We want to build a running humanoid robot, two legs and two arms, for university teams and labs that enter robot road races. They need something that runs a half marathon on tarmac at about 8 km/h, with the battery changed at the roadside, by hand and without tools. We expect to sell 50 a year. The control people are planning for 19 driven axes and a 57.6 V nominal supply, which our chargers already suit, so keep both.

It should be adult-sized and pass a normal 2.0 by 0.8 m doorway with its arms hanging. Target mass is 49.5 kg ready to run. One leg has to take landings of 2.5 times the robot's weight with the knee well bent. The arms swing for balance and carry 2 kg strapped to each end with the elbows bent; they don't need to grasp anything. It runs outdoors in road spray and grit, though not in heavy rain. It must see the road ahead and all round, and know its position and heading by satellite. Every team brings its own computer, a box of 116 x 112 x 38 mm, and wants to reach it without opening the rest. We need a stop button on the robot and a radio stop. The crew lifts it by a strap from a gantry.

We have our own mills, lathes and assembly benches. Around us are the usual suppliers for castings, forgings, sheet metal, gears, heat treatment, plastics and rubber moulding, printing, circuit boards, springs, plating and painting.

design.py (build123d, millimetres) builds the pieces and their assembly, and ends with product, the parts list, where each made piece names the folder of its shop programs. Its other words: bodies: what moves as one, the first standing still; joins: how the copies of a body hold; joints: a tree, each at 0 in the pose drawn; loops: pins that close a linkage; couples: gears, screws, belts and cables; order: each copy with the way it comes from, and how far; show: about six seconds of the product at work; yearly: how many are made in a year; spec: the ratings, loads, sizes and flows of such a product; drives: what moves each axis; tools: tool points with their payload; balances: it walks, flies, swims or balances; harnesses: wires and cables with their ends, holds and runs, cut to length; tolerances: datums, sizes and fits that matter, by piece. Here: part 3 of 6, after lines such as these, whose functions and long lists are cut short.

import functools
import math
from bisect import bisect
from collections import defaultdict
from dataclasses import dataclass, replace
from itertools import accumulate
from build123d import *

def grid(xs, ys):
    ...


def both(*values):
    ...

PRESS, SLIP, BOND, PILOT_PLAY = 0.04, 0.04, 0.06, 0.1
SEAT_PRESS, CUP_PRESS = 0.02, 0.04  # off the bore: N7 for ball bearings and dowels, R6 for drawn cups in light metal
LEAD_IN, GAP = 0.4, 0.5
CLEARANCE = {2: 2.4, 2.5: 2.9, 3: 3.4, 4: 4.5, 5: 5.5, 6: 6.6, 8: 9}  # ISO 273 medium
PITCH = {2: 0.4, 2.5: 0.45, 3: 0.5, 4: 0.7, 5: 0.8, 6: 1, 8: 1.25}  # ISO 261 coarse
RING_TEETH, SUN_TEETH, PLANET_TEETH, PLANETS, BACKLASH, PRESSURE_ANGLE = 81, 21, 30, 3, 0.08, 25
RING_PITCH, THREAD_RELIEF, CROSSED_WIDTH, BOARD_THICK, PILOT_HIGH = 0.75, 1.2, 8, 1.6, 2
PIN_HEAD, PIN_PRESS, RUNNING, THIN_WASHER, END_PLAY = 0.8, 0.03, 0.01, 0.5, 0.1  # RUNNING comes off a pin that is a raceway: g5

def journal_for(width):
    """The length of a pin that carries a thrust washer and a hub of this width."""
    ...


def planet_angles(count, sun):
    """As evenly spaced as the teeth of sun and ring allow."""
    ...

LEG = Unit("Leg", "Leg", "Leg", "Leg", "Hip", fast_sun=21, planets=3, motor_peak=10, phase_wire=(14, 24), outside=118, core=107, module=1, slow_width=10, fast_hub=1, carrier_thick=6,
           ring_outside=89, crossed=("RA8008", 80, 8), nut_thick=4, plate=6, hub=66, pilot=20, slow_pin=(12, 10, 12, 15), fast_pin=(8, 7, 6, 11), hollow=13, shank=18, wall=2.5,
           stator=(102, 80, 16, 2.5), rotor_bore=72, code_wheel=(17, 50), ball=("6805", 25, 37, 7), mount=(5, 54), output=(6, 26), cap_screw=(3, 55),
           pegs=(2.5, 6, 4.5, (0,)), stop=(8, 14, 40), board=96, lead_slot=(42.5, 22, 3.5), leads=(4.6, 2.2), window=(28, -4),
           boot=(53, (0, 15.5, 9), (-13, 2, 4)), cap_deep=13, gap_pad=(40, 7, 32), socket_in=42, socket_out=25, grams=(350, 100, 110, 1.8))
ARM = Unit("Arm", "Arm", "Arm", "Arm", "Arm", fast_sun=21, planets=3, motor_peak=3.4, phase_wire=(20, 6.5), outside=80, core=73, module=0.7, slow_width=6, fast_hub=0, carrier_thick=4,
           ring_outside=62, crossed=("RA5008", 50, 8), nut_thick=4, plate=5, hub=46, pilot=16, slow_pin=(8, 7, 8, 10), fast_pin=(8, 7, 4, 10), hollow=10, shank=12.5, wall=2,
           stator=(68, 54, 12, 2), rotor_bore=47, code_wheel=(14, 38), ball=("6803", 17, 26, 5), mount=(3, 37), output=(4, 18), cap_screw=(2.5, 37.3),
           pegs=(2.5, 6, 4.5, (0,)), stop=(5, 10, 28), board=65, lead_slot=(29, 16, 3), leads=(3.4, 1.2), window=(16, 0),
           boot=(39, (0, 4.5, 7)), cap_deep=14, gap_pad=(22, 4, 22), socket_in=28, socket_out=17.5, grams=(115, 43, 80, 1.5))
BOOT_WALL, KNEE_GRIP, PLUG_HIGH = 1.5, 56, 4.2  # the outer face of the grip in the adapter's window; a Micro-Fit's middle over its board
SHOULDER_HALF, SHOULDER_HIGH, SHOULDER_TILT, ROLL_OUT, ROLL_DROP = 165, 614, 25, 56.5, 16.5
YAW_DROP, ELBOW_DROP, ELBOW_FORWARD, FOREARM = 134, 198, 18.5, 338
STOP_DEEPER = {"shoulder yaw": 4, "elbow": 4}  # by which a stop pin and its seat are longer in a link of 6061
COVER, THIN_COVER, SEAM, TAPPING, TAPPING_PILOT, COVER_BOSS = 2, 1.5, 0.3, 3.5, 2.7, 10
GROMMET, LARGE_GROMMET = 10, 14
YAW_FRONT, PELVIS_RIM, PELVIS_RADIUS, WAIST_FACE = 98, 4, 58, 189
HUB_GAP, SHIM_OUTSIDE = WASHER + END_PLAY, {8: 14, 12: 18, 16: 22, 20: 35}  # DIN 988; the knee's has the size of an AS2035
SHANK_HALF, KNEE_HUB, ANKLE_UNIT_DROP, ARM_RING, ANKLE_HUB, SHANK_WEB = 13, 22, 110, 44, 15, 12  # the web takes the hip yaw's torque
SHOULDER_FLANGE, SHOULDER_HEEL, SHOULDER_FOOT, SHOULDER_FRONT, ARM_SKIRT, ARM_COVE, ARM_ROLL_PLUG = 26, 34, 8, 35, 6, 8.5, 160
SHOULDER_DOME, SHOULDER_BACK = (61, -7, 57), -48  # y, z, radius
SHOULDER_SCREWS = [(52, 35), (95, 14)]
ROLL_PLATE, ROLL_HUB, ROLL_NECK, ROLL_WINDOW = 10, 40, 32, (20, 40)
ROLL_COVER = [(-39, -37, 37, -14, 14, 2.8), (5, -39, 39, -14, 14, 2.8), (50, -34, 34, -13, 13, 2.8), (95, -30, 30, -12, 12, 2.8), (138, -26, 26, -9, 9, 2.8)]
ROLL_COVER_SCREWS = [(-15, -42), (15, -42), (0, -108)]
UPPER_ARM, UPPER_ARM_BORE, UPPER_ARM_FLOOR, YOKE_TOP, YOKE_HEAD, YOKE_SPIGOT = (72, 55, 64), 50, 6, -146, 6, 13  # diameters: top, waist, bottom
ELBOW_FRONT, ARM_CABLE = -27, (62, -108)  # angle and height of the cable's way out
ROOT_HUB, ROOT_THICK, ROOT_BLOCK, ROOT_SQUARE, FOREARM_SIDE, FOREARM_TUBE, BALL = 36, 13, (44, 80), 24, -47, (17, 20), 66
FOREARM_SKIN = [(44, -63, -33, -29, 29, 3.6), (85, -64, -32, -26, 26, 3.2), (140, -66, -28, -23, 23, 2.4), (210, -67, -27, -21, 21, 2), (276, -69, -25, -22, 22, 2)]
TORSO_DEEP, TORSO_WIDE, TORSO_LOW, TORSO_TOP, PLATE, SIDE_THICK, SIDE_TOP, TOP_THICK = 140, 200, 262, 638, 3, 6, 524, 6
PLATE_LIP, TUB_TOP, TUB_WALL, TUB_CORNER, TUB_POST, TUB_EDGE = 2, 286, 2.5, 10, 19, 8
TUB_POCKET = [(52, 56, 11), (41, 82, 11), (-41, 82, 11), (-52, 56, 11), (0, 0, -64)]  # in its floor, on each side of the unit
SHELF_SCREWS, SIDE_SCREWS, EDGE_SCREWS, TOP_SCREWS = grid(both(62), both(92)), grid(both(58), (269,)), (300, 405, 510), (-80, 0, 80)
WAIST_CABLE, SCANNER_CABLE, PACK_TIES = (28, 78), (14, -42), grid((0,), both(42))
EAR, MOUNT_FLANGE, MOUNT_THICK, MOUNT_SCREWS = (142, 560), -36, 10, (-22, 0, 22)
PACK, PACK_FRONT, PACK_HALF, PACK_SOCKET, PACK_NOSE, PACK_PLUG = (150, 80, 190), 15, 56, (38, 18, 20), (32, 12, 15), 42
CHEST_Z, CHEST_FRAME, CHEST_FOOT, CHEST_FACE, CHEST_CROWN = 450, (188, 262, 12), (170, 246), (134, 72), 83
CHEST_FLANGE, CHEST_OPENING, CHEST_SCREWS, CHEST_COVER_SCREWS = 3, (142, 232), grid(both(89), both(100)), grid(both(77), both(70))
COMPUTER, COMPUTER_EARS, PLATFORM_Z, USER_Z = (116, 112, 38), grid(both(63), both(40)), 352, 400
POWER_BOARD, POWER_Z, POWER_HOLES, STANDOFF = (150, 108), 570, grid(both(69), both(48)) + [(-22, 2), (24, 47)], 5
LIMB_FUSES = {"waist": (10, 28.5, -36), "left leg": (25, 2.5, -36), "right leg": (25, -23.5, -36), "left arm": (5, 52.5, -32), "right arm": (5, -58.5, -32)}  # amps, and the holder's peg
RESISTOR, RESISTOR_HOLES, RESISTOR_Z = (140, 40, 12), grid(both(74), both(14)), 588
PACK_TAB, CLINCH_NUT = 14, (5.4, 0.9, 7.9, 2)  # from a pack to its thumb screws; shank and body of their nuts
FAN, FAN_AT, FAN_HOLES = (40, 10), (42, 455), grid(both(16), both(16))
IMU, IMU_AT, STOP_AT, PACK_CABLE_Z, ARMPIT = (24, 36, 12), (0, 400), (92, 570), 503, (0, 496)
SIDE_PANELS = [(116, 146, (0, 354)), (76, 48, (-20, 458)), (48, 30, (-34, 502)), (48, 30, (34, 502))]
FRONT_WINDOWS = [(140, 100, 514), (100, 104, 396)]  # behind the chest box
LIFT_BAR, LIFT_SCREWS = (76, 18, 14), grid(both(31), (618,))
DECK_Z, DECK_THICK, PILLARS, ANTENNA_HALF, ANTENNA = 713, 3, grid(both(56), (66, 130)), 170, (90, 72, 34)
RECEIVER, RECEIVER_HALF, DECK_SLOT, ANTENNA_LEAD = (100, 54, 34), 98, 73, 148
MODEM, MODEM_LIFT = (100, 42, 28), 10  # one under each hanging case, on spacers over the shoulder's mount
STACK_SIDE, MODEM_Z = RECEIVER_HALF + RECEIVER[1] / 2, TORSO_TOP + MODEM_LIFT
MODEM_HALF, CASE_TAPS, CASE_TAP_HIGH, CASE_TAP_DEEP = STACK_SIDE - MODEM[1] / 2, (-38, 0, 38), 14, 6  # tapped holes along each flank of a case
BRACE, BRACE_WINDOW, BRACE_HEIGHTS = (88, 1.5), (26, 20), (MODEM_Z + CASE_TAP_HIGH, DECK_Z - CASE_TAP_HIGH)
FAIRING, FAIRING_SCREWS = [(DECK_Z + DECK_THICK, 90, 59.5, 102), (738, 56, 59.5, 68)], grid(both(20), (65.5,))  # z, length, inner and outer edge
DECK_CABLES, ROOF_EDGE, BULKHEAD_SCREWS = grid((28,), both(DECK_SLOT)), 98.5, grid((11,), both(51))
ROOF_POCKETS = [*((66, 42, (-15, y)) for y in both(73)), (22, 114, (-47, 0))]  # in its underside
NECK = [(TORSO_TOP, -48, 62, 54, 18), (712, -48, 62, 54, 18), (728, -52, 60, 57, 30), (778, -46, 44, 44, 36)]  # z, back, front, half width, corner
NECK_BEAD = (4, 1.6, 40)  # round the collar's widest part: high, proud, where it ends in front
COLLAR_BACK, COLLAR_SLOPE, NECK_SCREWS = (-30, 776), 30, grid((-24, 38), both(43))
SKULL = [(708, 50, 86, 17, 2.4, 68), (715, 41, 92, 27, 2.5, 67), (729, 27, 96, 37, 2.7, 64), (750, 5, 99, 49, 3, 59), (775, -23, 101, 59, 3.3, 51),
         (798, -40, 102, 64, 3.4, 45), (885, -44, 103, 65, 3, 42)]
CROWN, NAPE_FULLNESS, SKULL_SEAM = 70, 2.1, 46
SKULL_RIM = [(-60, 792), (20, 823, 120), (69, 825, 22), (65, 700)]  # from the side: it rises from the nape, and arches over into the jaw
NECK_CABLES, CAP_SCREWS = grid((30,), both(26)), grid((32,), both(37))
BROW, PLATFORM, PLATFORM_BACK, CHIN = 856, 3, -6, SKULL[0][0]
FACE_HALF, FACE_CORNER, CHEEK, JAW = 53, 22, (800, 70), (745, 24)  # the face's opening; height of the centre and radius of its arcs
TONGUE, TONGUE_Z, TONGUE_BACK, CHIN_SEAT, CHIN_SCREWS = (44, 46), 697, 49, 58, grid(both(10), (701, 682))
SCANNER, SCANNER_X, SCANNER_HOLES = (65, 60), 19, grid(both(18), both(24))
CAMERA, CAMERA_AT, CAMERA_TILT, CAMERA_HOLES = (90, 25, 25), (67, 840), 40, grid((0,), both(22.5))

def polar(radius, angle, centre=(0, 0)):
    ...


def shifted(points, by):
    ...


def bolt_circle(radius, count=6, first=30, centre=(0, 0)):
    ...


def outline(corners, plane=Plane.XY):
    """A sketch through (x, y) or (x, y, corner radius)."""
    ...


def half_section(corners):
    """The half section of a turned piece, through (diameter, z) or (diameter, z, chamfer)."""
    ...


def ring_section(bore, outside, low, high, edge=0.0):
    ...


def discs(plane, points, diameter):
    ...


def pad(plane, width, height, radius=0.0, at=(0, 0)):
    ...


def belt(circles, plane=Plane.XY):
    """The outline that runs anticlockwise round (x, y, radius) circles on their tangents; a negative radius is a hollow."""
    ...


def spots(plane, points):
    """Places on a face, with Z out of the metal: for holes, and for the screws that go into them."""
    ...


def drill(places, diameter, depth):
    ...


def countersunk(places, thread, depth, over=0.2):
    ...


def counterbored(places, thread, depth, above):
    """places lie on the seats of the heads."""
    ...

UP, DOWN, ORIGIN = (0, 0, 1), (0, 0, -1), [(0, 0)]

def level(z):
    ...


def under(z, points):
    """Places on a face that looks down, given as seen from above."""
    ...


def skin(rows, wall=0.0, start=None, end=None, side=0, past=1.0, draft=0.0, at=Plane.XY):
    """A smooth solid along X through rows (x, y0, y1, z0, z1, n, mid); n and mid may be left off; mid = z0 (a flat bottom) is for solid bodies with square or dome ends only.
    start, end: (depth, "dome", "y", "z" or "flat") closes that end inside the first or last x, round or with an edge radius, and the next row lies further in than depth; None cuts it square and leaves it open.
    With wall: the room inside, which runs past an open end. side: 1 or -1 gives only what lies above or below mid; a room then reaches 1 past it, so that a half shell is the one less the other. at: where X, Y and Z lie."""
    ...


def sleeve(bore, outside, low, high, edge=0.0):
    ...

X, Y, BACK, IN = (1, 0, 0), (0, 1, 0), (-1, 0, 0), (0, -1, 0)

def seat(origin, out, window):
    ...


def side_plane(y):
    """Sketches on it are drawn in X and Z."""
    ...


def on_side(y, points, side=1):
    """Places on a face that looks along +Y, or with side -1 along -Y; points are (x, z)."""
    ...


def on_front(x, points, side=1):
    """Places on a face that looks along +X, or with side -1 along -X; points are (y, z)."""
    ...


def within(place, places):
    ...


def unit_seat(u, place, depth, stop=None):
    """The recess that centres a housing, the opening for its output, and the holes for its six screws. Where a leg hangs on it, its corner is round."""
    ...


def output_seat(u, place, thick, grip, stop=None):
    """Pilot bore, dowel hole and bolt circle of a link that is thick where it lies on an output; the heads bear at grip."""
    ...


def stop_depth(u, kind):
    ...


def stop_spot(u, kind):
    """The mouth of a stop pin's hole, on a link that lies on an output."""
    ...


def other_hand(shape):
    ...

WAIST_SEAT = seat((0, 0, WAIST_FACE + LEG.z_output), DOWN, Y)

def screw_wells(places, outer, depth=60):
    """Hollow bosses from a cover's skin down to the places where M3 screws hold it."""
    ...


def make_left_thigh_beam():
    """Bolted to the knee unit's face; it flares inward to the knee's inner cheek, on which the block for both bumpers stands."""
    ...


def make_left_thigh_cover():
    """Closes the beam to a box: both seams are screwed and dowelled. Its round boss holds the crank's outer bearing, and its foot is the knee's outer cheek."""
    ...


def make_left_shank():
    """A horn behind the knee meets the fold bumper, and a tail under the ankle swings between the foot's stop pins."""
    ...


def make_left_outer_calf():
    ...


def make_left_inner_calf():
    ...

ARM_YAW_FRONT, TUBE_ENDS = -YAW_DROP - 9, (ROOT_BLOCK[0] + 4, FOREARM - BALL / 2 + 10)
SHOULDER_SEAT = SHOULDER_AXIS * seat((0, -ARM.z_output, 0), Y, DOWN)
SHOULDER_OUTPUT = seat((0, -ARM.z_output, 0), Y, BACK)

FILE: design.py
ARM_ROLL_SEAT = seat((SHOULDER_FRONT, ROLL_OUT, -ROLL_DROP), X, (0, *polar(1, ARM_ROLL_PLUG)))
ARM_ROLL_OUTPUT = seat((SHOULDER_FRONT, 0, 0), X, DOWN)
ARM_YAW_SEAT = seat((0, 0, ARM_YAW_FRONT), DOWN, X)
ARM_YAW_OUTPUT = seat((0, 0, ARM_YAW_FRONT + YAW_DROP), DOWN, X)
ELBOW_OUTPUT = seat((0, ELBOW_FRONT, 0), IN, X)
ELBOW_SEAT = seat((ELBOW_FORWARD, ELBOW_FRONT, -ELBOW_DROP), IN, UP)
ROLL_FACE = SHOULDER_FRONT + ARM.z_output + ROLL_PLATE
ROLL_CABLE_HOLE = (0, ARM_YAW_FRONT - ARM.z_board + 8)
YOKE_SCREWS = [Rot(0, 0, a) * seat((UPPER_ARM[2] / 2 - 0.4, 0, YOKE_TOP + 7), X, Y) for a in range(0, 360, 90)]
ARM_CABLE_HOLE = Rot(0, 0, ARM_CABLE[0]) * seat((UPPER_ARM_BORE / 2 - 1, 0, ARM_CABLE[1]), X, Y)


def cove(corner, plane):
    """The room in an inside corner of a bracket, whose legs run toward -X and +Y of the plane."""
    (x, y), far = corner, 4 * ARM_RING
    return outline([(x, y, ARM_COVE), (x, y + far), (x - far, y + far), (x - far, y)], plane)


def shoulder_skirt(play=0):
    return belt([(ROLL_OUT, -ROLL_DROP, ARM_RING - 1 + play), *((3, z, 3 + play) for z in (SHOULDER_FLANGE, -SHOULDER_HEEL))], Plane.YZ.offset(SHOULDER_FRONT))


def make_left_shoulder_bracket():
    """An angle from the pitch output to the roll unit's face. The skirt round the unit runs on into the foot, with a cove."""
    face, back, radius = SHOULDER_FRONT + ARM.plate, SHOULDER_FRONT - ARM_SKIRT, ARM.stop[2]
    foot = [(0, 0, SHOULDER_FLANGE), (0, -radius, SHOULDER_HEEL - radius), (face - 3, 3 - SHOULDER_HEEL, 3), (face - 3, SHOULDER_FLANGE - 3, 3)]
    with BuildPart() as piece:
        extrude(belt(foot, Plane.XZ), SHOULDER_FOOT + ARM_COVE, Y)
        extrude(cove((back, SHOULDER_FOOT), Plane.XY), ARM_RING, both=True, mode=Mode.SUBTRACT)
        extrude(belt([SHOULDER_DOME, (3, SHOULDER_FLANGE, 3), (3, -SHOULDER_HEEL, 3)], Plane.YZ.offset(SHOULDER_FRONT)), ARM.plate, X)
        extrude(shoulder_skirt(), ARM_SKIRT, BACK)
        unit_seat(ARM, ARM_ROLL_SEAT, ARM_SKIRT + 2, "shoulder roll")
        output_seat(ARM, SHOULDER_OUTPUT, SHOULDER_FOOT, 4, "shoulder pitch")
        drill(on_front(face, SHOULDER_SCREWS), 3, ARM.plate)
    return piece.part


def make_left_shoulder_cover():
    y, z, radius = SHOULDER_DOME
    half = Plane(origin=(0, y, z), x_dir=X, z_dir=UP)
    profile = lambda t: outline([(SHOULDER_FRONT, 0), (SHOULDER_FRONT, radius - t), (0, radius + 1 - t, 200), (SHOULDER_BACK + t, radius - 3 - t, 24 - t), (SHOULDER_BACK + t, 0)], half)
    with BuildPart() as piece:
        outer = revolve(profile(0), Axis((0, y, z), X))
        revolve(profile(COVER), Axis((0, y, z), X), mode=Mode.SUBTRACT)
        screw_wells(on_front(SHOULDER_FRONT, SHOULDER_SCREWS, -1), outer, 90)
        extrude(pad(Plane.XZ, 4 * SHOULDER_FRONT, 4 * SHOULDER_FLANGE), SHOULDER_FOOT + GAP, Y, mode=Mode.SUBTRACT)
        extrude(shoulder_skirt(GAP), ARM_SKIRT + ARM_COVE, BACK, mode=Mode.SUBTRACT)
        for k in range(-2, 3):  # vents
            extrude(pad(Plane.YZ.offset(SHOULDER_BACK - 1), 36, 3, 1.4, (y, z + 7 * k)), 5, mode=Mode.SUBTRACT)
    return piece.part


def make_roll_bracket():
    """An angle from the roll output down to the yaw unit's face, with a cove on each side of the unit."""
    low, back = ARM_YAW_FRONT - ARM.plate, ROLL_FACE - ROLL_PLATE
    with BuildPart() as piece:
        extrude(belt([(0, 0, ARM_RING), (ROLL_FACE - 4, -ROLL_NECK, 4), (ROLL_FACE - 4, ROLL_NECK, 4)], level(low)), ARM.plate + ARM_SKIRT + ARM_COVE, UP)
        extrude(cove((back, ARM_YAW_FRONT + ARM_SKIRT), Plane.XZ), 2 * ARM_RING, both=True, mode=Mode.SUBTRACT)
        extrude(belt([(0, 0, ROLL_HUB), (2 - ROLL_NECK, low + 2, 2), (ROLL_NECK - 2, low + 2, 2)], Plane.YZ.offset(ROLL_FACE)), ROLL_PLATE, BACK)
        unit_seat(ARM, ARM_YAW_SEAT, ARM_SKIRT + ARM_COVE, "shoulder yaw")
        output_seat(ARM, ARM_ROLL_OUTPUT, ROLL_PLATE, 6, "shoulder roll")
        extrude(pad(Plane.YZ.offset(ROLL_FACE), *ROLL_WINDOW, 9, ROLL_CABLE_HOLE), -ROLL_PLATE, mode=Mode.SUBTRACT)
        drill(on_front(ROLL_FACE, ROLL_COVER_SCREWS), 3, ROLL_PLATE)
    return piece.part


def make_roll_cover():
    along = Plane(origin=(ROLL_FACE - 2, 0, 0), x_dir=DOWN, z_dir=X)
    ends = dict(start=(38, "dome"), end=(22, "dome"), at=along)
    outer = skin(ROLL_COVER, **ends)
    with BuildPart() as piece:
        add(outer)
        add(skin(ROLL_COVER, COVER, **ends), mode=Mode.SUBTRACT)
        split(bisect_by=along.offset(2))
        screw_wells(on_front(ROLL_FACE, ROLL_COVER_SCREWS), outer)
    return piece.part


def make_left_upper_arm():
    """A ledge in its bore, round the screws' heads, backs the stop pin's seat"""
    (shoulder, waist, elbow), top, cuff = [d / 2 for d in UPPER_ARM], ARM_YAW_FRONT + YAW_DROP - ARM.z_output, YOKE_TOP + YOKE_SPIGOT
    floor, ledge = top - UPPER_ARM_FLOOR, top - UPPER_ARM_FLOOR - STOP_DEEPER["shoulder yaw"]
    with BuildPart() as piece:
        with BuildSketch(Plane.XZ):
            with BuildLine():
                Polyline((shoulder, top - 4), (shoulder, top), (0, top), (0, floor), (ARM.hub / 2, floor), (ARM.hub / 2, ledge), (UPPER_ARM_BORE / 2, ledge),
                         (UPPER_ARM_BORE / 2, YOKE_TOP), (elbow, YOKE_TOP), (elbow, cuff))
                TangentArc((waist, top - 45), (shoulder, top - 4), tangent=(0, 1))
                TangentArc((waist, cuff + 35), (elbow, cuff), tangent=(0, -1))
                Line((waist, top - 45), (waist, cuff + 35))
            make_face()
        revolve()
        output_seat(ARM, ARM_YAW_OUTPUT, UPPER_ARM_FLOOR, UPPER_ARM_FLOOR)
        drill([ARM_YAW_OUTPUT * stop_spot(ARM, "shoulder yaw")], ARM.stop[0] - SEAT_PRESS, stop_depth(ARM, "shoulder yaw"))
        countersunk(YOKE_SCREWS, 4, 8, GAP)
        drill([ARM_CABLE_HOLE * Pos(0, 0, 8)], GROMMET, 10)
    return piece.part


def make_left_elbow_yoke():
    half, face = UPPER_ARM[2] / 2, ELBOW_FRONT - ARM.plate
    with BuildPart() as piece:
        extrude(belt([(ELBOW_FORWARD, -ELBOW_DROP, ARM_RING), (half, YOKE_TOP - 3, 3), (-half, YOKE_TOP - 3, 3)], side_plane(face)), ARM.plate + ARM_SKIRT + 2, Y)
        with BuildSketch(level(YOKE_TOP)):
            Circle(half)
            Rectangle(2 * half, half, align=(Align.CENTER, Align.MAX))
        extrude(amount=-YOKE_HEAD)
        revolve(ring_section(UPPER_ARM_BORE - 13, UPPER_ARM_BORE - PILOT_PLAY, YOKE_TOP, YOKE_TOP + YOKE_SPIGOT))
        unit_seat(ARM, ELBOW_SEAT, ARM_SKIRT + 2, "elbow")
        drill(YOKE_SCREWS, 4, 16)
    return piece.part


def make_forearm_root():
    face, (start, end) = ELBOW_FRONT - ARM.z_output, ROOT_BLOCK
    with BuildPart() as piece:
        extrude(belt([(0, 0, ROOT_HUB), (start - 7, -22, 7), (start - 7, 22, 7)], side_plane(face)), ROOT_THICK, IN)
        extrude(pad(side_plane(FOREARM_SIDE), end - 26, ROOT_SQUARE, 1, (end / 2 + 13, 0)), ROOT_SQUARE / 2, both=True)
        fillet([e for e in piece.edges().filter_by(Axis.Y) if abs(e.center().X - start) < 0.01 and abs(e.center().Z) < ROOT_SQUARE / 2 + 0.01], 4.5)
        output_seat(ARM, ELBOW_OUTPUT, ROOT_THICK, 8, "elbow")
        drill(on_front(end, [(FOREARM_SIDE, 0)]), FOREARM_TUBE[1] + PILOT_PLAY, end - start - 4)
    return piece.part


def make_forearm_tube():
    with BuildPart() as piece:
        with BuildSketch(Plane.YZ.offset(TUBE_ENDS[0])):
            with Locations((FOREARM_SIDE, 0)):
                Circle(FOREARM_TUBE[1] / 2)
                Circle(FOREARM_TUBE[0] / 2, mode=Mode.SUBTRACT)
        extrude(amount=TUBE_ENDS[1] - TUBE_ENDS[0])
    return piece.part


def make_forearm_sleeve():
    (start, end), tip = ROOT_BLOCK, FOREARM_SKIN[-1][0]
    with BuildPart() as piece:
        add(skin(FOREARM_SKIN))
        add(skin(FOREARM_SKIN, COVER).split(Plane.YZ.offset(tip - 10), Keep.BOTTOM), mode=Mode.SUBTRACT)
        extrude(outline([(start - 1, -18), (end + 1, -12.5), (end + 1, 12.5), (start - 1, 18)], side_plane(FOREARM_SIDE)), ROOT_SQUARE / 2 + SEAM, both=True, mode=Mode.SUBTRACT)
        drill(on_front(tip, [(FOREARM_SIDE, 0)]), FOREARM_TUBE[1] + SEAM, 12)
    return piece.part


def make_hand_ball():
    centre = FOREARM - BALL / 2
    with BuildPart() as piece:
        with Locations((0, 0, centre)):
            Sphere(BALL / 2)
        split(bisect_by=level(FOREARM_SKIN[-1][0]))
        drill([Pos(0, 0, centre + 10)], FOREARM_TUBE[1] + PILOT_PLAY, BALL)
    return piece.part


# ---------------------------------------------------------------- the right side's own pieces

def make_right_thigh_beam():
    return other_hand(make_left_thigh_beam())


def make_right_thigh_cover():
    return other_hand(make_left_thigh_cover())


def make_right_shank():
    return other_hand(make_left_shank())


def make_right_outer_calf():
    return other_hand(make_left_outer_calf())


def make_right_inner_calf():
    return other_hand(make_left_inner_calf())


def make_right_shoulder_bracket():
    return other_hand(make_left_shoulder_bracket())


def make_right_shoulder_cover():
    return other_hand(make_left_shoulder_cover())


def make_right_elbow_yoke():
    return other_hand(make_left_elbow_yoke())


def make_right_upper_arm():
    return other_hand(make_left_upper_arm())


# ---------------------------------------------------------------- torso

INSIDE, OUTSIDE, FLANK = TORSO_DEEP / 2, TORSO_DEEP / 2 + PLATE, TORSO_WIDE / 2 + SIDE_THICK
SHELF_TOP = TUB_TOP + PLATE
MOUNT_EDGES = {side: on_side(side * INSIDE, [(x, MOUNT_FLANGE - MOUNT_THICK / 2) for x in MOUNT_SCREWS], side) for side in (1, -1)}
EAR_SCREWS = [(side * p.position.Y, p.position.Z) for p in within(SHOULDER_SEAT, MOUNT_EDGES[1]) for side in (1, -1)]
RIM_SCREWS = grid(both(FLANK - SIDE_THICK / 2), EDGE_SCREWS)
ROOF_SCREWS = grid(TOP_SCREWS, (TORSO_TOP - TOP_THICK / 2,))
PACK_SCREWS = grid((0,), (PACK[2] + PACK_TAB, -PACK_TAB))
CHEST = on_front(OUTSIDE, [(0, CHEST_Z)])[0]
USER_SEAT, PLATFORM_SEAT = on_front(OUTSIDE, [(0, USER_Z)])[0], on_front(INSIDE, [(0, PLATFORM_Z)], -1)[0]
POWER_SEAT = on_front(STANDOFF - INSIDE, [(0, POWER_Z)])[0]
IMU_HOLES, RECEIVER_HOLES, ANTENNA_HOLES = grid((0,), both(IMU[1] / 2 + 4)), grid(both(RECEIVER[0] / 2 + 4), both(15)), bolt_circle(22, 3, 90)
MODEM_HOLES, BRACE_SCREWS = grid(both(MODEM[0] / 2 + 4), both(13)), grid(CASE_TAPS, BRACE_HEIGHTS)
MODEM_TAPS = [p for y in both(MODEM_HALF) for p in shifted(MODEM_HOLES, (0, y))]
CAMERA_SEAT = Pos(CAMERA_AT[0], 0, CAMERA_AT[1]) * Rot(0, 90 + CAMERA_TILT, 0)


def make_waist_tub():
    """The bottom of the torso; the waist unit hangs in it with its output downward."""
    floor = WAIST_FACE + LEG.z_output
    x, y = INSIDE - TUB_WALL, TORSO_WIDE / 2 - TUB_WALL
    half = [(x, TUB_POST - y), (x, y - TUB_POST), (x - TUB_POST, y), (TUB_POST - x, y)]
    with BuildPart() as piece:
        extrude(pad(level(TUB_TOP), TORSO_DEEP, TORSO_WIDE, TUB_CORNER), floor - LEG.plate - TUB_TOP)
        fillet(piece.faces().sort_by(Axis.Z)[0].edges(), TUB_EDGE)
        extrude(outline([(side * a, side * b, 12) for side in (1, -1) for a, b in half], level(floor + 1)), TUB_TOP, UP, mode=Mode.SUBTRACT)
        for side in (1, -1):
            extrude(belt([(side * a, side * b, r) for a, b, r in TUB_POCKET], level(floor + 1)), 4, DOWN, mode=Mode.SUBTRACT)
            drill(on_side(side * TORSO_WIDE / 2, SIDE_SCREWS, side), 5, 11)
        unit_seat(LEG, WAIST_SEAT, 1, "waist")
        drill(spots(level(TUB_TOP), SHELF_SCREWS), 3, 10)
        drill(on_front(-INSIDE, PACK_NUTS[1::2], -1), 9, TUB_WALL + 1)
    return piece.part


def make_shelf():
    with BuildPart() as piece:
        extrude(pad(level(TUB_TOP), TORSO_DEEP - 1, TORSO_WIDE - 1, TUB_CORNER), PLATE)
        for width, height, at in ((56, 44, (-22, PACK_HALF)), (56, 44, (-22, -PACK_HALF)), (32, 130, (43, 0))):
            extrude(pad(level(TUB_TOP), width, height, 8, at), PLATE, mode=Mode.SUBTRACT)
        drill(spots(level(SHELF_TOP), ORIGIN), LARGE_GROMMET, PLATE)
        drill(spots(level(SHELF_TOP), [WAIST_CABLE]), GROMMET, PLATE)
        countersunk(spots(level(SHELF_TOP), SHELF_SCREWS), 3, PLATE)
    return piece.part


def make_side_plate():
    """Drawn about its own middle plane, so that it serves both sides."""
    half = SIDE_THICK / 2
    with BuildPart() as piece:
        extrude(pad(Plane.XZ, TORSO_DEEP, SIDE_TOP - TORSO_LOW, 1, (0, (SIDE_TOP + TORSO_LOW) / 2)), half, both=True)
        for side in (1, -1):
            for width, height, at in SIDE_PANELS:
                extrude(pad(side_plane(side), width, height, 8, at), half, (0, side, 0), mode=Mode.SUBTRACT)
            drill(on_front(side * INSIDE, grid((0,), EDGE_SCREWS), side), 3, 9)
        for x, length in ((-12, 22), (-4, 34), (4, 34), (12, 22)):
            extrude(pad(Plane.XZ, 5, length, 2.4, (FAN_AT[0] + 0.85 * x, FAN_AT[1])), half, both=True, mode=Mode.SUBTRACT)
        drill(on_side(half, shifted(FAN_HOLES, FAN_AT)), 3, SIDE_THICK)
        drill(on_side(half, SIDE_SCREWS), CLEARANCE[5], SIDE_THICK)
        drill(on_side(half, [ARMPIT]), GROMMET, SIDE_THICK)
    return piece.part


def torso_plate(side):
    """The blank that front and back plate share, with ears for the shoulders."""
    half = [(FLANK + PLATE_LIP, TORSO_LOW, 4), (FLANK + PLATE_LIP, EAR[1] - 18, 10), (EAR[0], EAR[1], 14), (EAR[0] - 4, TORSO_TOP + PLATE_LIP, 8)]
    extrude(outline(half + [(-y, z, r) for y, z, r in half[::-1]], Plane.YZ.offset(side * INSIDE)), side * PLATE)
    drill(on_front(side * OUTSIDE, RIM_SCREWS + ROOF_SCREWS, side), CLEARANCE[3], PLATE)
    drill(on_front(side * OUTSIDE, EAR_SCREWS, side), CLEARANCE[5], PLATE)


FRONT_TAPS = shifted(CHEST_SCREWS, (0, CHEST_Z)) + shifted(COMPUTER_EARS, (0, USER_Z)) + shifted(COMPUTER_EARS, (0, PLATFORM_Z)) + shifted(RESISTOR_HOLES, (0, RESISTOR_Z))
BACK_TAPS = shifted(IMU_HOLES, IMU_AT) + shifted(POWER_HOLES, (0, POWER_Z))
PACK_NUTS = [p for y in both(PACK_HALF) for p in shifted(PACK_SCREWS, (y, SHELF_TOP))]
PACK_CABLES = [(y - (PACK[1] - PACK_SOCKET[1]) / 2, PACK_CABLE_Z) for y in both(PACK_HALF)]


def make_front_plate():
    with BuildPart() as piece:
        torso_plate(1)
        for width, height, z in FRONT_WINDOWS:
            extrude(pad(Plane.YZ.offset(INSIDE), width, height, 10, (0, z)), PLATE, mode=Mode.SUBTRACT)
        drill(on_front(OUTSIDE, FRONT_TAPS), 3, PLATE)
        drill(on_front(OUTSIDE, LIFT_SCREWS), CLEARANCE[5], PLATE)
    return piece.part


def make_back_plate():
    plane = Plane.YZ.offset(-OUTSIDE)
    with BuildPart() as piece:
        torso_plate(-1)
        for y in both(PACK_HALF):
            extrude(pad(plane, PACK[1] + 1, PACK[2] + 1, 4, (y, SHELF_TOP + PACK[2] / 2)), PLATE, mode=Mode.SUBTRACT)
        drill(on_front(-OUTSIDE, PACK_NUTS, -1), CLINCH_NUT[0], PLATE)
        drill(on_front(-OUTSIDE, BACK_TAPS, -1), 3, PLATE)
        drill(on_front(-OUTSIDE, PACK_CABLES, -1), LARGE_GROMMET, PLATE)
        drill(on_front(-OUTSIDE, [STOP_AT], -1), 16.2, PLATE)  # IEC 60947-5-1, 16 mm
    return piece.part


def make_lifting_bar():
    """The bright bar at the top of the chest; the gantry's strap passes behind it."""
    (half, z), out = LIFT_SCREWS[0], OUTSIDE + LIFT_BAR[2]
    end, inner = LIFT_BAR[0] / 2, 2 * half - LIFT_BAR[0] / 2
    side = [(out - 5, inner, 3.5), (OUTSIDE, inner), (OUTSIDE, end), (out, end, 6)]
    with BuildPart() as piece:
        extrude(outline(side + [(c[0], -c[1], *c[2:]) for c in side[::-1]], level(z)), LIFT_BAR[1] / 2, both=True)
        drill(on_front(OUTSIDE, LIFT_SCREWS, -1), 5, 10.5)
    return piece.part


def make_top_plate():
    low, horn = TORSO_TOP - TOP_THICK, EAR[0] - 4
    half = [(INSIDE, horn, 3), (ARM_RING + 3, horn, 6), (ARM_RING + 3, ROOF_EDGE, 20), (-ARM_RING - 3, ROOF_EDGE, 20), (-ARM_RING - 3, horn, 6), (-INSIDE, horn, 3)]
    with BuildPart() as piece:
        extrude(outline([(side * x, side * y, r) for side in (1, -1) for x, y, r in half], level(low)), TOP_THICK)
        extrude(pad(level(low), 76, 62, 8, (7, 0)), TOP_THICK, mode=Mode.SUBTRACT)  # under the neck
        for long, wide, at in ROOF_POCKETS:
            extrude(pad(level(low), long, wide, 7, at), TOP_THICK - 2, mode=Mode.SUBTRACT)
        drill(under(low, DECK_CABLES), LARGE_GROMMET, TOP_THICK)
        drill(under(low, [SCANNER_CABLE, *PACK_TIES]), GROMMET, TOP_THICK)
        drill(under(low, PILLARS + [(x, -y) for x, y in PILLARS]), 4, TOP_THICK)
        drill(under(low, MODEM_TAPS), 3, TOP_THICK)
        drill(under(low, NECK_SCREWS), TAPPING + 0.4, TOP_THICK)
        for side in (1, -1):
            drill(on_front(side * INSIDE, ROOF_SCREWS, side), 3, 9)
    return piece.part


def make_shoulder_mount():
    """A cup round the pitch unit, with a flange between the torso's plates; drawn in the unit's frame."""
    wide = MOUNT_SCREWS[-1] + 4
    with BuildPart() as piece:
        extrude(discs(level(MOUNT_FLANGE), ORIGIN, 2 * ARM_RING - 2), ARM.plate - MOUNT_FLANGE)
        ends = [[(side * wide, side * (INSIDE - 4), 4), (-side * wide, side * (INSIDE - 4), 4), (0, 0, ARM_RING)] for side in (1, -1)]
        extrude(belt(ends[0] + ends[1], level(MOUNT_FLANGE)), MOUNT_THICK, DOWN)
        unit_seat(ARM, Location(), MOUNT_THICK - MOUNT_FLANGE, "shoulder pitch")
        drill(MOUNT_EDGES[1] + MOUNT_EDGES[-1], 5, 13)
        drill(under(MOUNT_FLANGE - MOUNT_THICK, BULKHEAD_SCREWS), 3, MOUNT_THICK)
    return piece.part


def make_shoulder_bulkhead():
    """Shuts the torso's flank between side plate and roof, so that spray reaches neither the power board nor the pitch unit's driver."""
    back, sill, roof = MOUNT_FLANGE - MOUNT_THICK, ARM.outside / 2 + 1 + COVER, TORSO_TOP - TOP_THICK - SEAM

    def face(inset):
        top, fold = ((SHOULDER_SEAT * Pos(x, 0, back - inset)).position for x in (-2 * sill, sill - inset))
        wall = FLANK - COVER - inset
        return [(top.Y, top.Z), (fold.Y, fold.Z), (wall, fold.Z - (fold.Y - wall) * math.tan(math.radians(SHOULDER_TILT))), (wall, SIDE_TOP + SEAM)]

    with BuildPart() as piece:
        extrude(outline(face(0) + face(COVER)[::-1], Plane.YZ), INSIDE - SEAM, both=True)
        split(bisect_by=level(roof), keep=Keep.BOTTOM)
        drill([SHOULDER_SEAT * Pos(0, 0, back + GAP)], ARM.outside + 2 * SEAM, COVER + 2 * GAP)
        drill(within(SHOULDER_SEAT, spots(level(back + GAP), BULKHEAD_SCREWS)), CLEARANCE[3], COVER + 2 * GAP)
        drill(within(SHOULDER_SEAT, on_front(sill + GAP, [(0, ARM.z_board - BOARD_THICK - PLUG_HIGH)])), LARGE_GROMMET, COVER + 2 * GAP)  # the lead enters from below
    return piece.part


def make_deck_wing():
    (x, near), far = PILLARS[0], PILLARS[1][1]
    with BuildPart() as piece:
        extrude(belt([(x, near, 7), (x, far, 7), (0, ANTENNA_HALF, 29), (-x, far, 7), (-x, near, 7)], level(DECK_Z)), DECK_THICK, UP)
        extrude(pad(level(DECK_Z), RECEIVER[0] - 16, RECEIVER[1] - 16, 6, (0, RECEIVER_HALF)), DECK_THICK, mode=Mode.SUBTRACT)
        drill(under(DECK_Z, PILLARS), CLEARANCE[4], DECK_THICK)
        drill(under(DECK_Z, shifted(RECEIVER_HOLES, (0, RECEIVER_HALF))), 3, DECK_THICK)
        drill(under(DECK_Z, [(0, ANTENNA_LEAD)]), 14, DECK_THICK)
        drill(under(DECK_Z, FAIRING_SCREWS), TAPPING + 0.4, DECK_THICK)
        countersunk(under(DECK_Z, shifted(ANTENNA_HOLES, (0, ANTENNA_HALF))), 3, DECK_THICK)
    return piece.part

def make_deck_brace():
    """Ties the two cases of a side together, so that the deck doesn't sway on its pillars."""
    (long, thick), (low, high), plane = BRACE, BRACE_HEIGHTS, side_plane(STACK_SIDE)
    with BuildPart() as piece:
        extrude(pad(plane, long, high - low + 12, 5, (0, (low + high) / 2)), thick, Y)
        for x in both(CASE_TAPS[-1] / 2):
            extrude(pad(plane, *BRACE_WINDOW, 6, (x, (low + high) / 2)), thick, Y, mode=Mode.SUBTRACT)
        drill(on_side(STACK_SIDE + thick, BRACE_SCREWS), CLEARANCE[3], thick)
    return piece.part


def fairing_form(inset):
    with BuildPart() as form:
        loft([pad(level(z - inset), long - 2 * inset, outer - inner - 3.5 * inset, 3 - inset, (0, (inner + outer) / 2 - 0.75 * inset)) for z, long, inner, outer in FAIRING])
    return form.part


def make_deck_fairing():
    """Slopes from the collar down to the deck."""
    with BuildPart() as piece:
        add(fairing_form(0))
        add(fairing_form(THIN_COVER), mode=Mode.SUBTRACT)
        for x, y in FAIRING_SCREWS:
            add(fairing_form(0) & extrude(pad(level(FAIRING[0][0]), 8, 11, 2, (x, y - 1)), 12, mode=Mode.PRIVATE))
        drill(under(FAIRING[0][0], FAIRING_SCREWS), TAPPING_PILOT, 12)
    return piece.part


def make_chest_frame():
    """Drawn on the front plate, with Y up. Air leaves by the notch in its top."""
    wide, high, thick = CHEST_FRAME
    with BuildPart() as piece:
        extrude(pad(Plane.XY, wide, high, 6), thick)
        chamfer(piece.faces().sort_by(Axis.Z)[-1].edges(), 2)
        extrude(pad(Plane.XY, wide - 2 * COVER, high - 2 * COVER, 4), thick - CHEST_FLANGE, mode=Mode.SUBTRACT)
        extrude(discs(Plane.XY, CHEST_SCREWS, 9.5), thick - CHEST_FLANGE)
        extrude(pad(Plane.XY, *CHEST_OPENING, 12), thick, mode=Mode.SUBTRACT)
        extrude(pad(side_plane(high / 2), 48, 2 * (thick - CHEST_FLANGE), 3), COVER, IN, mode=Mode.SUBTRACT)
        counterbored(spots(level(CHEST_FLANGE), CHEST_SCREWS), 3, CHEST_FLANGE, thick)
        drill(spots(level(thick), CHEST_COVER_SCREWS), TAPPING + 0.4, CHEST_FLANGE)
    return piece.part


def chest_form(inset):
    (foot, high), (face, edge), low = CHEST_FOOT, CHEST_FACE, CHEST_FRAME[2]
    half = [(foot / 2 - inset, low), (face / 2 - 0.8 * inset, edge - inset, 14 - inset)]
    with BuildPart() as form:
        extrude(outline([*half, (0, CHEST_CROWN - inset, 280), *((-c[0], *c[1:]) for c in half[::-1])], Plane.XZ), high / 2 - inset, both=True)
        fillet([e for f in form.faces().filter_by(Axis.Y) for e in f.edges() if e.center().Z > low + 1], 9 - inset)
    return form.part


def make_chest_cover():
    """The crowned shield on the chest. It hides the user's computer."""
    low = CHEST_FRAME[2]
    with BuildPart() as piece:
        add(chest_form(0))
        add(chest_form(COVER), mode=Mode.SUBTRACT)
        for x, y in CHEST_COVER_SCREWS:
            add(chest_form(1) & Solid.make_cylinder(7, 11, level(low).shift_origin((x + math.copysign(2, x), y, low))))
        drill(under(low, CHEST_COVER_SCREWS), TAPPING_PILOT, 11)
        for x in range(-40, 41, 10):  # air enters underneath
            extrude(pad(side_plane(-CHEST_FOOT[1] / 2), 4, 30, 1.9, (x, 40)), COVER, Y, mode=Mode.SUBTRACT)
    return piece.part


def make_power_board():
    with BuildPart() as piece:
        extrude(pad(Plane.XY, *POWER_BOARD), BOARD_THICK)
        drill(spots(level(BOARD_THICK), POWER_HOLES), 3.2, BOARD_THICK)
        drill(spots(level(BOARD_THICK), [fuse[1:] for fuse in LIMB_FUSES.values()]), 2.4, BOARD_THICK)
    return piece.part


# ---------------------------------------------------------------- head

def neck_form(inset):
    with BuildPart() as form:
        loft([pad(level(z), front - back - 2 * inset, 2 * (half - inset), corner - inset, ((front + back) / 2, 0)) for z, back, front, half, corner in NECK], ruled=True)
        split(bisect_by=Plane(Pos(COLLAR_BACK[0], 0, COLLAR_BACK[1]) * Rot(0, COLLAR_SLOPE, 0)).offset(-inset), keep=Keep.BOTTOM)
        split(bisect_by=level(COLLAR_BACK[1] - 2 - inset), keep=Keep.BOTTOM)
    return form.part


def make_neck():
    """A ribbed pocket in its throat takes the tongue that carries the head."""
    front, back, (wide, high) = NECK[0][2], TONGUE_BACK - 11, TONGUE
    face, (z, nape, throat, half, corner), (bead, proud, end) = Plane.YZ.offset(front + 1), NECK[2], NECK_BEAD
    with BuildPart() as piece:
        extrude(pad(level(z), throat - nape + 2 * proud, 2 * (half + proud), corner + proud, ((throat + nape) / 2, 0)), bead / 2, both=True)
        fillet(piece.edges().filter_by(Plane.XY), proud / 2)
        split(bisect_by=Plane.YZ.offset(end), keep=Keep.BOTTOM)
        add(neck_form(0))
        add(neck_form(2.5), mode=Mode.SUBTRACT)
        for x, y in NECK_SCREWS:
            extrude(pad(level(TORSO_TOP), 11, 15, 3, (x, y + math.copysign(3, y))), 14)
        extrude(pad(face, wide + 8, high + 8, 6, (0, TONGUE_Z)), back - front - 1)
        for y in both(wide / 2 - 4):
            extrude(pad(level(TORSO_TOP), front - 1 - back, 3, at=((front - 1 + back) / 2, y)), TONGUE_Z - TORSO_TOP)
        extrude(pad(face, wide + 2 * SEAM, high + 2 * SEAM, 4, (0, TONGUE_Z)), TONGUE_BACK - front - 1, mode=Mode.SUBTRACT)
        drill(under(TORSO_TOP, NECK_SCREWS), TAPPING_PILOT, 14)
        drill(on_front(TONGUE_BACK, CHIN_SCREWS), TAPPING_PILOT, TONGUE_BACK - back)
        drill(spots(level(COLLAR_BACK[1]), NECK_CABLES), 16, 55)
    return piece.part


@functools.cache
def skull_skin(inset):
    rows = [(z, inset - half, half - inset, back + inset, front - inset, (full, NAPE_FULLNESS), widest) for z, back, front, half, full, widest in SKULL]
    rows[-1] = (rows[-1][0] - inset, *rows[-1][1:])
    return skin(rows, end=(CROWN - inset, "dome"), at=Plane(origin=(0, 0, 0), x_dir=UP, z_dir=X))


def trim_skull():
    """Takes away what lies under the skull's rim and behind the jaw."""
    extrude(outline([*SKULL_RIM, (SKULL_RIM[0][0], SKULL_RIM[-1][1])], Plane.XZ), 2 * FACE_HALF, both=True, mode=Mode.SUBTRACT)


def face_outline():
    """The opening seen from the front: chin, cheeks and brow."""
    cheek, temple = (FACE_HALF - CHEEK[1], *CHEEK), (FACE_HALF - FACE_CORNER, BROW - PLATFORM - FACE_CORNER, FACE_CORNER)
    return belt([(0, *JAW), cheek, temple, *((-y, z, radius) for y, z, radius in (temple, cheek))], Plane.YZ)


def make_head_loop():
    """Forehead, temples and jaw round the open face, in one piece with the platform that the sensors hang from."""
    roof, front = BROW - PLATFORM, NECK[0][2] + 1
    with BuildPart() as platform:
        extrude(pad(level(roof), SKULL_SEAM - PLATFORM_BACK, 4 * FACE_HALF, at=((SKULL_SEAM + PLATFORM_BACK) / 2, 0)), PLATFORM)
        add(skull_skin(COVER + GAP), mode=Mode.INTERSECT)
    with BuildPart() as piece:
        add(skull_skin(0))
        split(bisect_by=Plane.YZ.offset(SKULL_SEAM))
        trim_skull()
        extrude(face_outline(), 120, X, mode=Mode.SUBTRACT)
        add(skull_skin(COVER).split(level(BROW), Keep.TOP), mode=Mode.SUBTRACT)
        add(platform.part)
        extrude(pad(Plane.YZ.offset(front), 36, 11, 4, (0, CHIN + 6)), 6)
        extrude(pad(Plane.YZ.offset(front), *TONGUE, 4, (0, TONGUE_Z)), TONGUE_BACK - front)
        add(Solid.make_box(34, 58, 3, Plane(CAMERA_SEAT * Pos(-26, -29, -3))).split(level(BROW - 1), Keep.BOTTOM))
        counterbored(on_front(CHIN_SEAT, CHIN_SCREWS), 4, CHIN_SEAT - TONGUE_BACK, 40)
        counterbored(within(CAMERA_SEAT, under(-3, CAMERA_HOLES)), 3, 3, 40)
        drill(spots(level(BROW), shifted(SCANNER_HOLES, (SCANNER_X, 0))), CLEARANCE[3], PLATFORM)
        drill(spots(level(BROW), CAP_SCREWS), TAPPING + 0.4, PLATFORM)
    return piece.part


def make_head_cap():
    """The round back of the skull; it slides onto the platform from behind."""
    with BuildPart() as piece:
        add(skull_skin(0))
        split(bisect_by=Plane.YZ.offset(SKULL_SEAM - SEAM), keep=Keep.BOTTOM)
        trim_skull()
        add(skull_skin(COVER), mode=Mode.SUBTRACT)
        for place in spots(level(BROW), CAP_SCREWS):
            add(skull_skin(1) & Solid.make_cylinder(4, 30, Plane(place)))
        drill(under(BROW, CAP_SCREWS), TAPPING_PILOT, 11)
    return piece.part


# ---------------------------------------------------------------- bought units, to their outside sizes

def eared_case(size, holes, ear=2, notch=0):
    """A case on a flange with clearance holes for M3; a notch of that length parts the flange into ears."""
    with BuildPart() as piece:
        extrude(pad(Plane.XY, *size[:2], 4), size[2])
        chamfer(piece.faces().sort_by(Axis.Z)[-1].edges(), 1.5)
        extrude(pad(Plane.XY, *(max(size[k], 2 * holes[0][k] + 8) for k in (0, 1)), 3), ear)
        drill(spots(level(ear), holes), CLEARANCE[3], ear)
        for x in both(size[0] / 2 + 10) if notch else ():
            extrude(pad(Plane.XY, 20, notch, 3, (x, 0)), ear, mode=Mode.SUBTRACT)
        for x in range(10 - size[0] // 2, size[0] // 2 - 9, 8) if size[0] > 50 else ():
            extrude(pad(level(size[2]), 4, size[1], at=(x, 0)), -5, mode=Mode.SUBTRACT)
    return piece.part


def make_computer():
    """The two stand back to back, staggered so that the screws of one end clear of the other's ears."""
    return eared_case(COMPUTER, COMPUTER_EARS, notch=60)


def make_inertial_unit():
    return eared_case(IMU, IMU_HOLES)


def flank_taps(size):
    return [p for side in (1, -1) for p in on_side(side * size[1] / 2, grid(CASE_TAPS, [CASE_TAP_HIGH]), side)]


def lid_screws(size):
    """In the corners of both end plates of a case."""
    long, wide, high = size
    return [p for side in (1, -1) for p in on_front(side * long / 2, grid(both(wide / 2 - 7), (10, high - 9)), side)]


def deck_case(size):
    with BuildPart() as piece:
        add(eared_case(size, RECEIVER_HOLES if size is RECEIVER else MODEM_HOLES))
        drill(flank_taps(size) + lid_screws(size), 3, CASE_TAP_DEEP + 1)
    return piece.part


def make_satellite_receiver():
    return deck_case(RECEIVER)


def make_radio():
    return deck_case(RECEIVER)


def make_modem():
    return deck_case(MODEM)


def make_battery_pack():
    long, wide, high = PACK
    rear = PACK_FRONT - long
    with BuildPart() as piece:
        extrude(pad(Plane.YZ.offset(rear), wide, high, 6, (0, high / 2)), long)
        extrude(pad(Plane.YZ.offset(-OUTSIDE), 44, high + 2 * PACK_TAB + 16, 3, (0, high / 2)), -3)
        extrude(pad(Plane.XY, PACK_SOCKET[0] + 4, PACK_SOCKET[1], 2, (rear + 2 - PACK_SOCKET[0] / 2, (PACK_SOCKET[1] - wide) / 2)), PACK_SOCKET[2])
        extrude(pad(level(PACK_SOCKET[2]), *PACK_NOSE[:2], 1, (rear - PACK_SOCKET[0] / 2, (PACK_SOCKET[1] - wide) / 2)), -PACK_NOSE[2], mode=Mode.SUBTRACT)
        extrude(pad(Plane.YZ.offset(rear), 44, 24, 8, (6, high - 40)), 14, mode=Mode.SUBTRACT)
        drill(on_front(-OUTSIDE, PACK_SCREWS), CLEARANCE[4], 3)
    return piece.part


def make_pack_plug():
    with BuildPart() as piece:
        extrude(pad(Plane.XY, PACK_SOCKET[0] - 2, PACK_SOCKET[1] - 2, 3), PACK_PLUG)
        chamfer(piece.faces().sort_by(Axis.Z)[-1].edges(), 2)
        extrude(pad(Plane.XY, *PACK_NOSE[:2], 1), -PACK_NOSE[2])
    return piece.part


def make_thumb_screw():
    """Its knurl, and the waist by which it stays captive in the pack's flange, are left off"""
    with BuildPart() as piece:
        revolve(half_section([(0, -8), (4, -8, GAP), (4, 0), (8, 0), (8, 6), (16, 6, LEAD_IN), (16, 9.5, LEAD_IN), (0, 9.5)]))
    return piece.part


def make_clinch_nut():
    shank, deep, body, high = CLINCH_NUT
    with BuildPart() as piece:
        revolve(half_section([(4, -deep), (shank, -deep), (shank, 0), (body, 0), (body, high), (4, high)]))
    return piece.part


def make_brake_resistor():
    return eared_case(RESISTOR, RESISTOR_HOLES)


def make_fan():
    size, thick = FAN
    with BuildPart() as piece:
        extrude(pad(Plane.XY, size, size, 3), thick)
        revolve(ring_section(size / 2, size - 2, 0, thick), mode=Mode.SUBTRACT)
        with PolarLocations(3 * size / 8 - 0.5, 7):
            Box(size / 4, 2, thick, align=(Align.CENTER, Align.CENTER, Align.MIN))
        drill(spots(level(thick), FAN_HOLES), CLEARANCE[3], thick)
    return piece.part


def make_antenna():
    rim, dome, high = ANTENNA
    with BuildPart() as piece:
        revolve(outline([(0, 0), (dome / 2, 0), (rim / 2, 6, 2), (rim / 2, 12, 2), (dome / 2 + 1, 15, 2), (dome / 2, high - 2, 10), (0, high)], Plane.XZ))
        drill(under(0, ANTENNA_HOLES), 3, 7)
    return piece.part


def make_laser_scanner():
    wide, high = SCANNER
    with BuildPart() as piece:
        extrude(pad(Plane.XY, wide, wide, 10), -34)
        revolve(outline([(0, -34), (23, -34), (23, -high, 22), (0, -high)], Plane.XZ))
        drill(spots(Plane.XY, SCANNER_HOLES), 3, 7)
    return piece.part


def make_depth_camera():
    wide, high, deep = CAMERA
    with BuildPart() as piece:
        extrude(pad(Plane.XY, high, wide, 11), deep)
        drill(spots(level(deep), grid((0,), (-32, -17, 10, 33))), 9, 1)
        drill(under(0, CAMERA_HOLES), 3, 5)
    return piece.part


def make_stop_button():
    with BuildPart() as piece:
        revolve(half_section([(0, -24), (15, -24), (15, -10), (16, -10), (16, 0), (22, 0), (22, 3), (14, 3), (14, 10), (29, 10), (29, 20, 4), (0, 20)]))
    return piece.part


def make_stop_button_nut():
    return sleeve(16, 20, -PLATE - 4, -PLATE)


def make_deck_pillar():
    with BuildPart() as piece:
        with BuildSketch():
            RegularPolygon(4, 6, major_radius=False)
        extrude(amount=DECK_Z - TORSO_TOP)
        extrude(discs(Plane.XY, ORIGIN, 4), -TOP_THICK + GAP)
        drill([Pos(0, 0, DECK_Z - TORSO_TOP)], 4, 10)
    return piece.part


# ---------------------------------------------------------------- where each copy sits, what holds it and when it goes in

PLACES, PIECES, BODIES = defaultdict(list), {}, defaultdict(list, pelvis=[])
JOINS, JOINTS, COUPLES, LOOPS, DRIVES, HARNESSES, UNITS, TOLERANCES = [], [], [], [], [], [], {}, {}
AL, HARD_AL, SHEET_AL, GEAR_STEEL, ALLOY_STEEL = "aluminium 6061-T6", "aluminium 7075-T6", "aluminium 5052-H32", "case-hardening steel 16MnCr5", "alloy steel 42CrMo4"
STAINLESS = "stainless steel 304"
BLACK, GRAPHITE, GREY, BRIGHT = "#1c1d20 anodised", "#34343a anodised", "#8d8f94 anodised", "aluminium"
BLACK_PAINT, GRAPHITE_PAINT, GREY_PAINT = "#1c1d20 paint", "#36363c paint", "#55545b paint"


def point(frame, *xyz):
    return [round(v, 4) for v in (frame * Pos(*xyz)).position]


def way(frame, *xyz):
    return [round(v, 7) for v in ((frame * Pos(*xyz)).position - frame.position).normalized()]


def threads(places, d, depth, pitch=None, male=False):
    return [{"male": male, "d": d, "pitch": pitch or PITCH[d], "from": point(p, 0, 0, 0), "to": point(p, 0, 0, -depth)} for p in places]


def made(piece, material, finish, **more):
    PIECES[piece] = {"folder": piece.lower().replace(" ", "_"), "material": material, "finish": finish, **more}
    return piece


def bought(piece, sold_as, **more):
    PIECES[piece] = {"bought": sold_as, **more}
    return piece


def put(piece, place, body):
    PLACES[piece].append(place)
    BODIES[body].append(f"{piece}-{len(PLACES[piece])}")
    return BODIES[body][-1]


def join(how, base, *others):
    JOINS.extend([other, base, how] for other in others)


def step(what, frame=None, along=UP, travel=100):
    """One step of the order: what comes from the direction `along` of that frame."""
    return {"put": [what] if isinstance(what, str) else list(what), **({"from": way(frame, *along), "travel": travel} if frame is not None else {})}


def group(name, steps, frame, along=UP, travel=100):
    return [{"group": name, "steps": steps}, step("@" + name, frame, along, travel)]


def screws(kind, d, length, frame, places, body, bright=False):
    """Sets screws at these places of a frame, and gives the steps that drive them."""
    # Every screw in metal and both threaded rings of a unit are set with medium thread locker, which the joins leave out
    title = {"ISO4762": "Cap screw M", "ISO7380": "Button screw M", "ISO10642": "Flat screw M", "TAPPING": "Tapping screw "}[kind]
    title, finish = ("Bright " + title[0].lower() + title[1:], "zinc steel") if bright else (title, "blackened steel")
    piece, lots = bought(f"{title}{d}x{length}", f"{kind} {'' if kind == 'TAPPING' else 'M'}{d}x{length}", finish=finish), defaultdict(list)
    for place in places:
        lots[tuple(round(v, 5) for v in way(frame * place, *UP))].append(put(piece, frame * place, body))
    return [{"put": lot, "from": list(axis), "travel": length + 2} for axis, lot in lots.items()]


def dowels(d, length, places, body):
    return [put(bought(f"Dowel {d}x{length}", f"ISO2338 {d}x{length}"), place, body) for place in places]


def hinge(name, on, moves, frame, along=UP, **more):
    JOINTS.append({"name": name, "type": "hinge", "on": on, "moves": moves, "at": point(frame, 0, 0, 0), "axis": way(frame, *along), **more})


def planet_stage(u, speed, name, frame, along, angle, carrier, carrier_body, carrier_joint, ring):
    """Planets between a thrust washer and the head of their pin, turned so that their teeth stand in the ring's gaps. Gives them, and the steps that fit them to their carrier."""
    kind, teeth, angles, orbit, face, width, (journal, _, _, bore) = {
        "slow": (u.size, PLANET_TEETH, planet_angles(u.planets, SUN_TEETH), u.slow_orbit, u.z_carrier, u.slow_width, u.slow_pin),
        "fast": (u.stage, u.fast_planet, planet_angles(PLANETS, u.fast_sun), u.fast_orbit, u.z_middle, u.fast_long, u.fast_pin)}[speed]
    washers, gears, bearings, pins = [], [], [], []
    for k, at in enumerate((angle + a for a in angles), 1):
        body, foot = f"{name} {speed} planet {k}", frame * Pos(*polar(orbit, at), face)
        place = foot * Pos(0, 0, END_PLAY - journal_for(width)) * Rot(0, 0, at * (1 - RING_TEETH / teeth))
        washers.append(bought_ring("Thrust washer", journal, SHIM_OUTSIDE[journal], THIN_WASHER, foot * Rot(180, 0, 0), carrier_body))
        pins.append(put(made(f"{u.size} {speed} pin", GEAR_STEEL, "steel"), foot * Rot(180, 0, 0), carrier_body))
        gears.append(put(made(f"{kind} planet", GEAR_STEEL, "steel"), place, body))
        bearings.append(bought_ring("Plain bush" if u is ARM else "Needle cage", journal, bore, width, place, body))
        if u is ARM:
            join("press", gears[-1], bearings[-1])
        hinge(body, carrier_body, body, place * Pos(0, 0, width / 2), along)
        COUPLES.append({"follows": body, "drive": carrier_joint, "ratio": -RING_TEETH / teeth, "between": [gears[-1], ring], "planet": True})
    join("press", carrier, *pins)
    return gears, [step(lot, frame, DOWN, 30) for lot in (washers, gears, bearings, pins)]
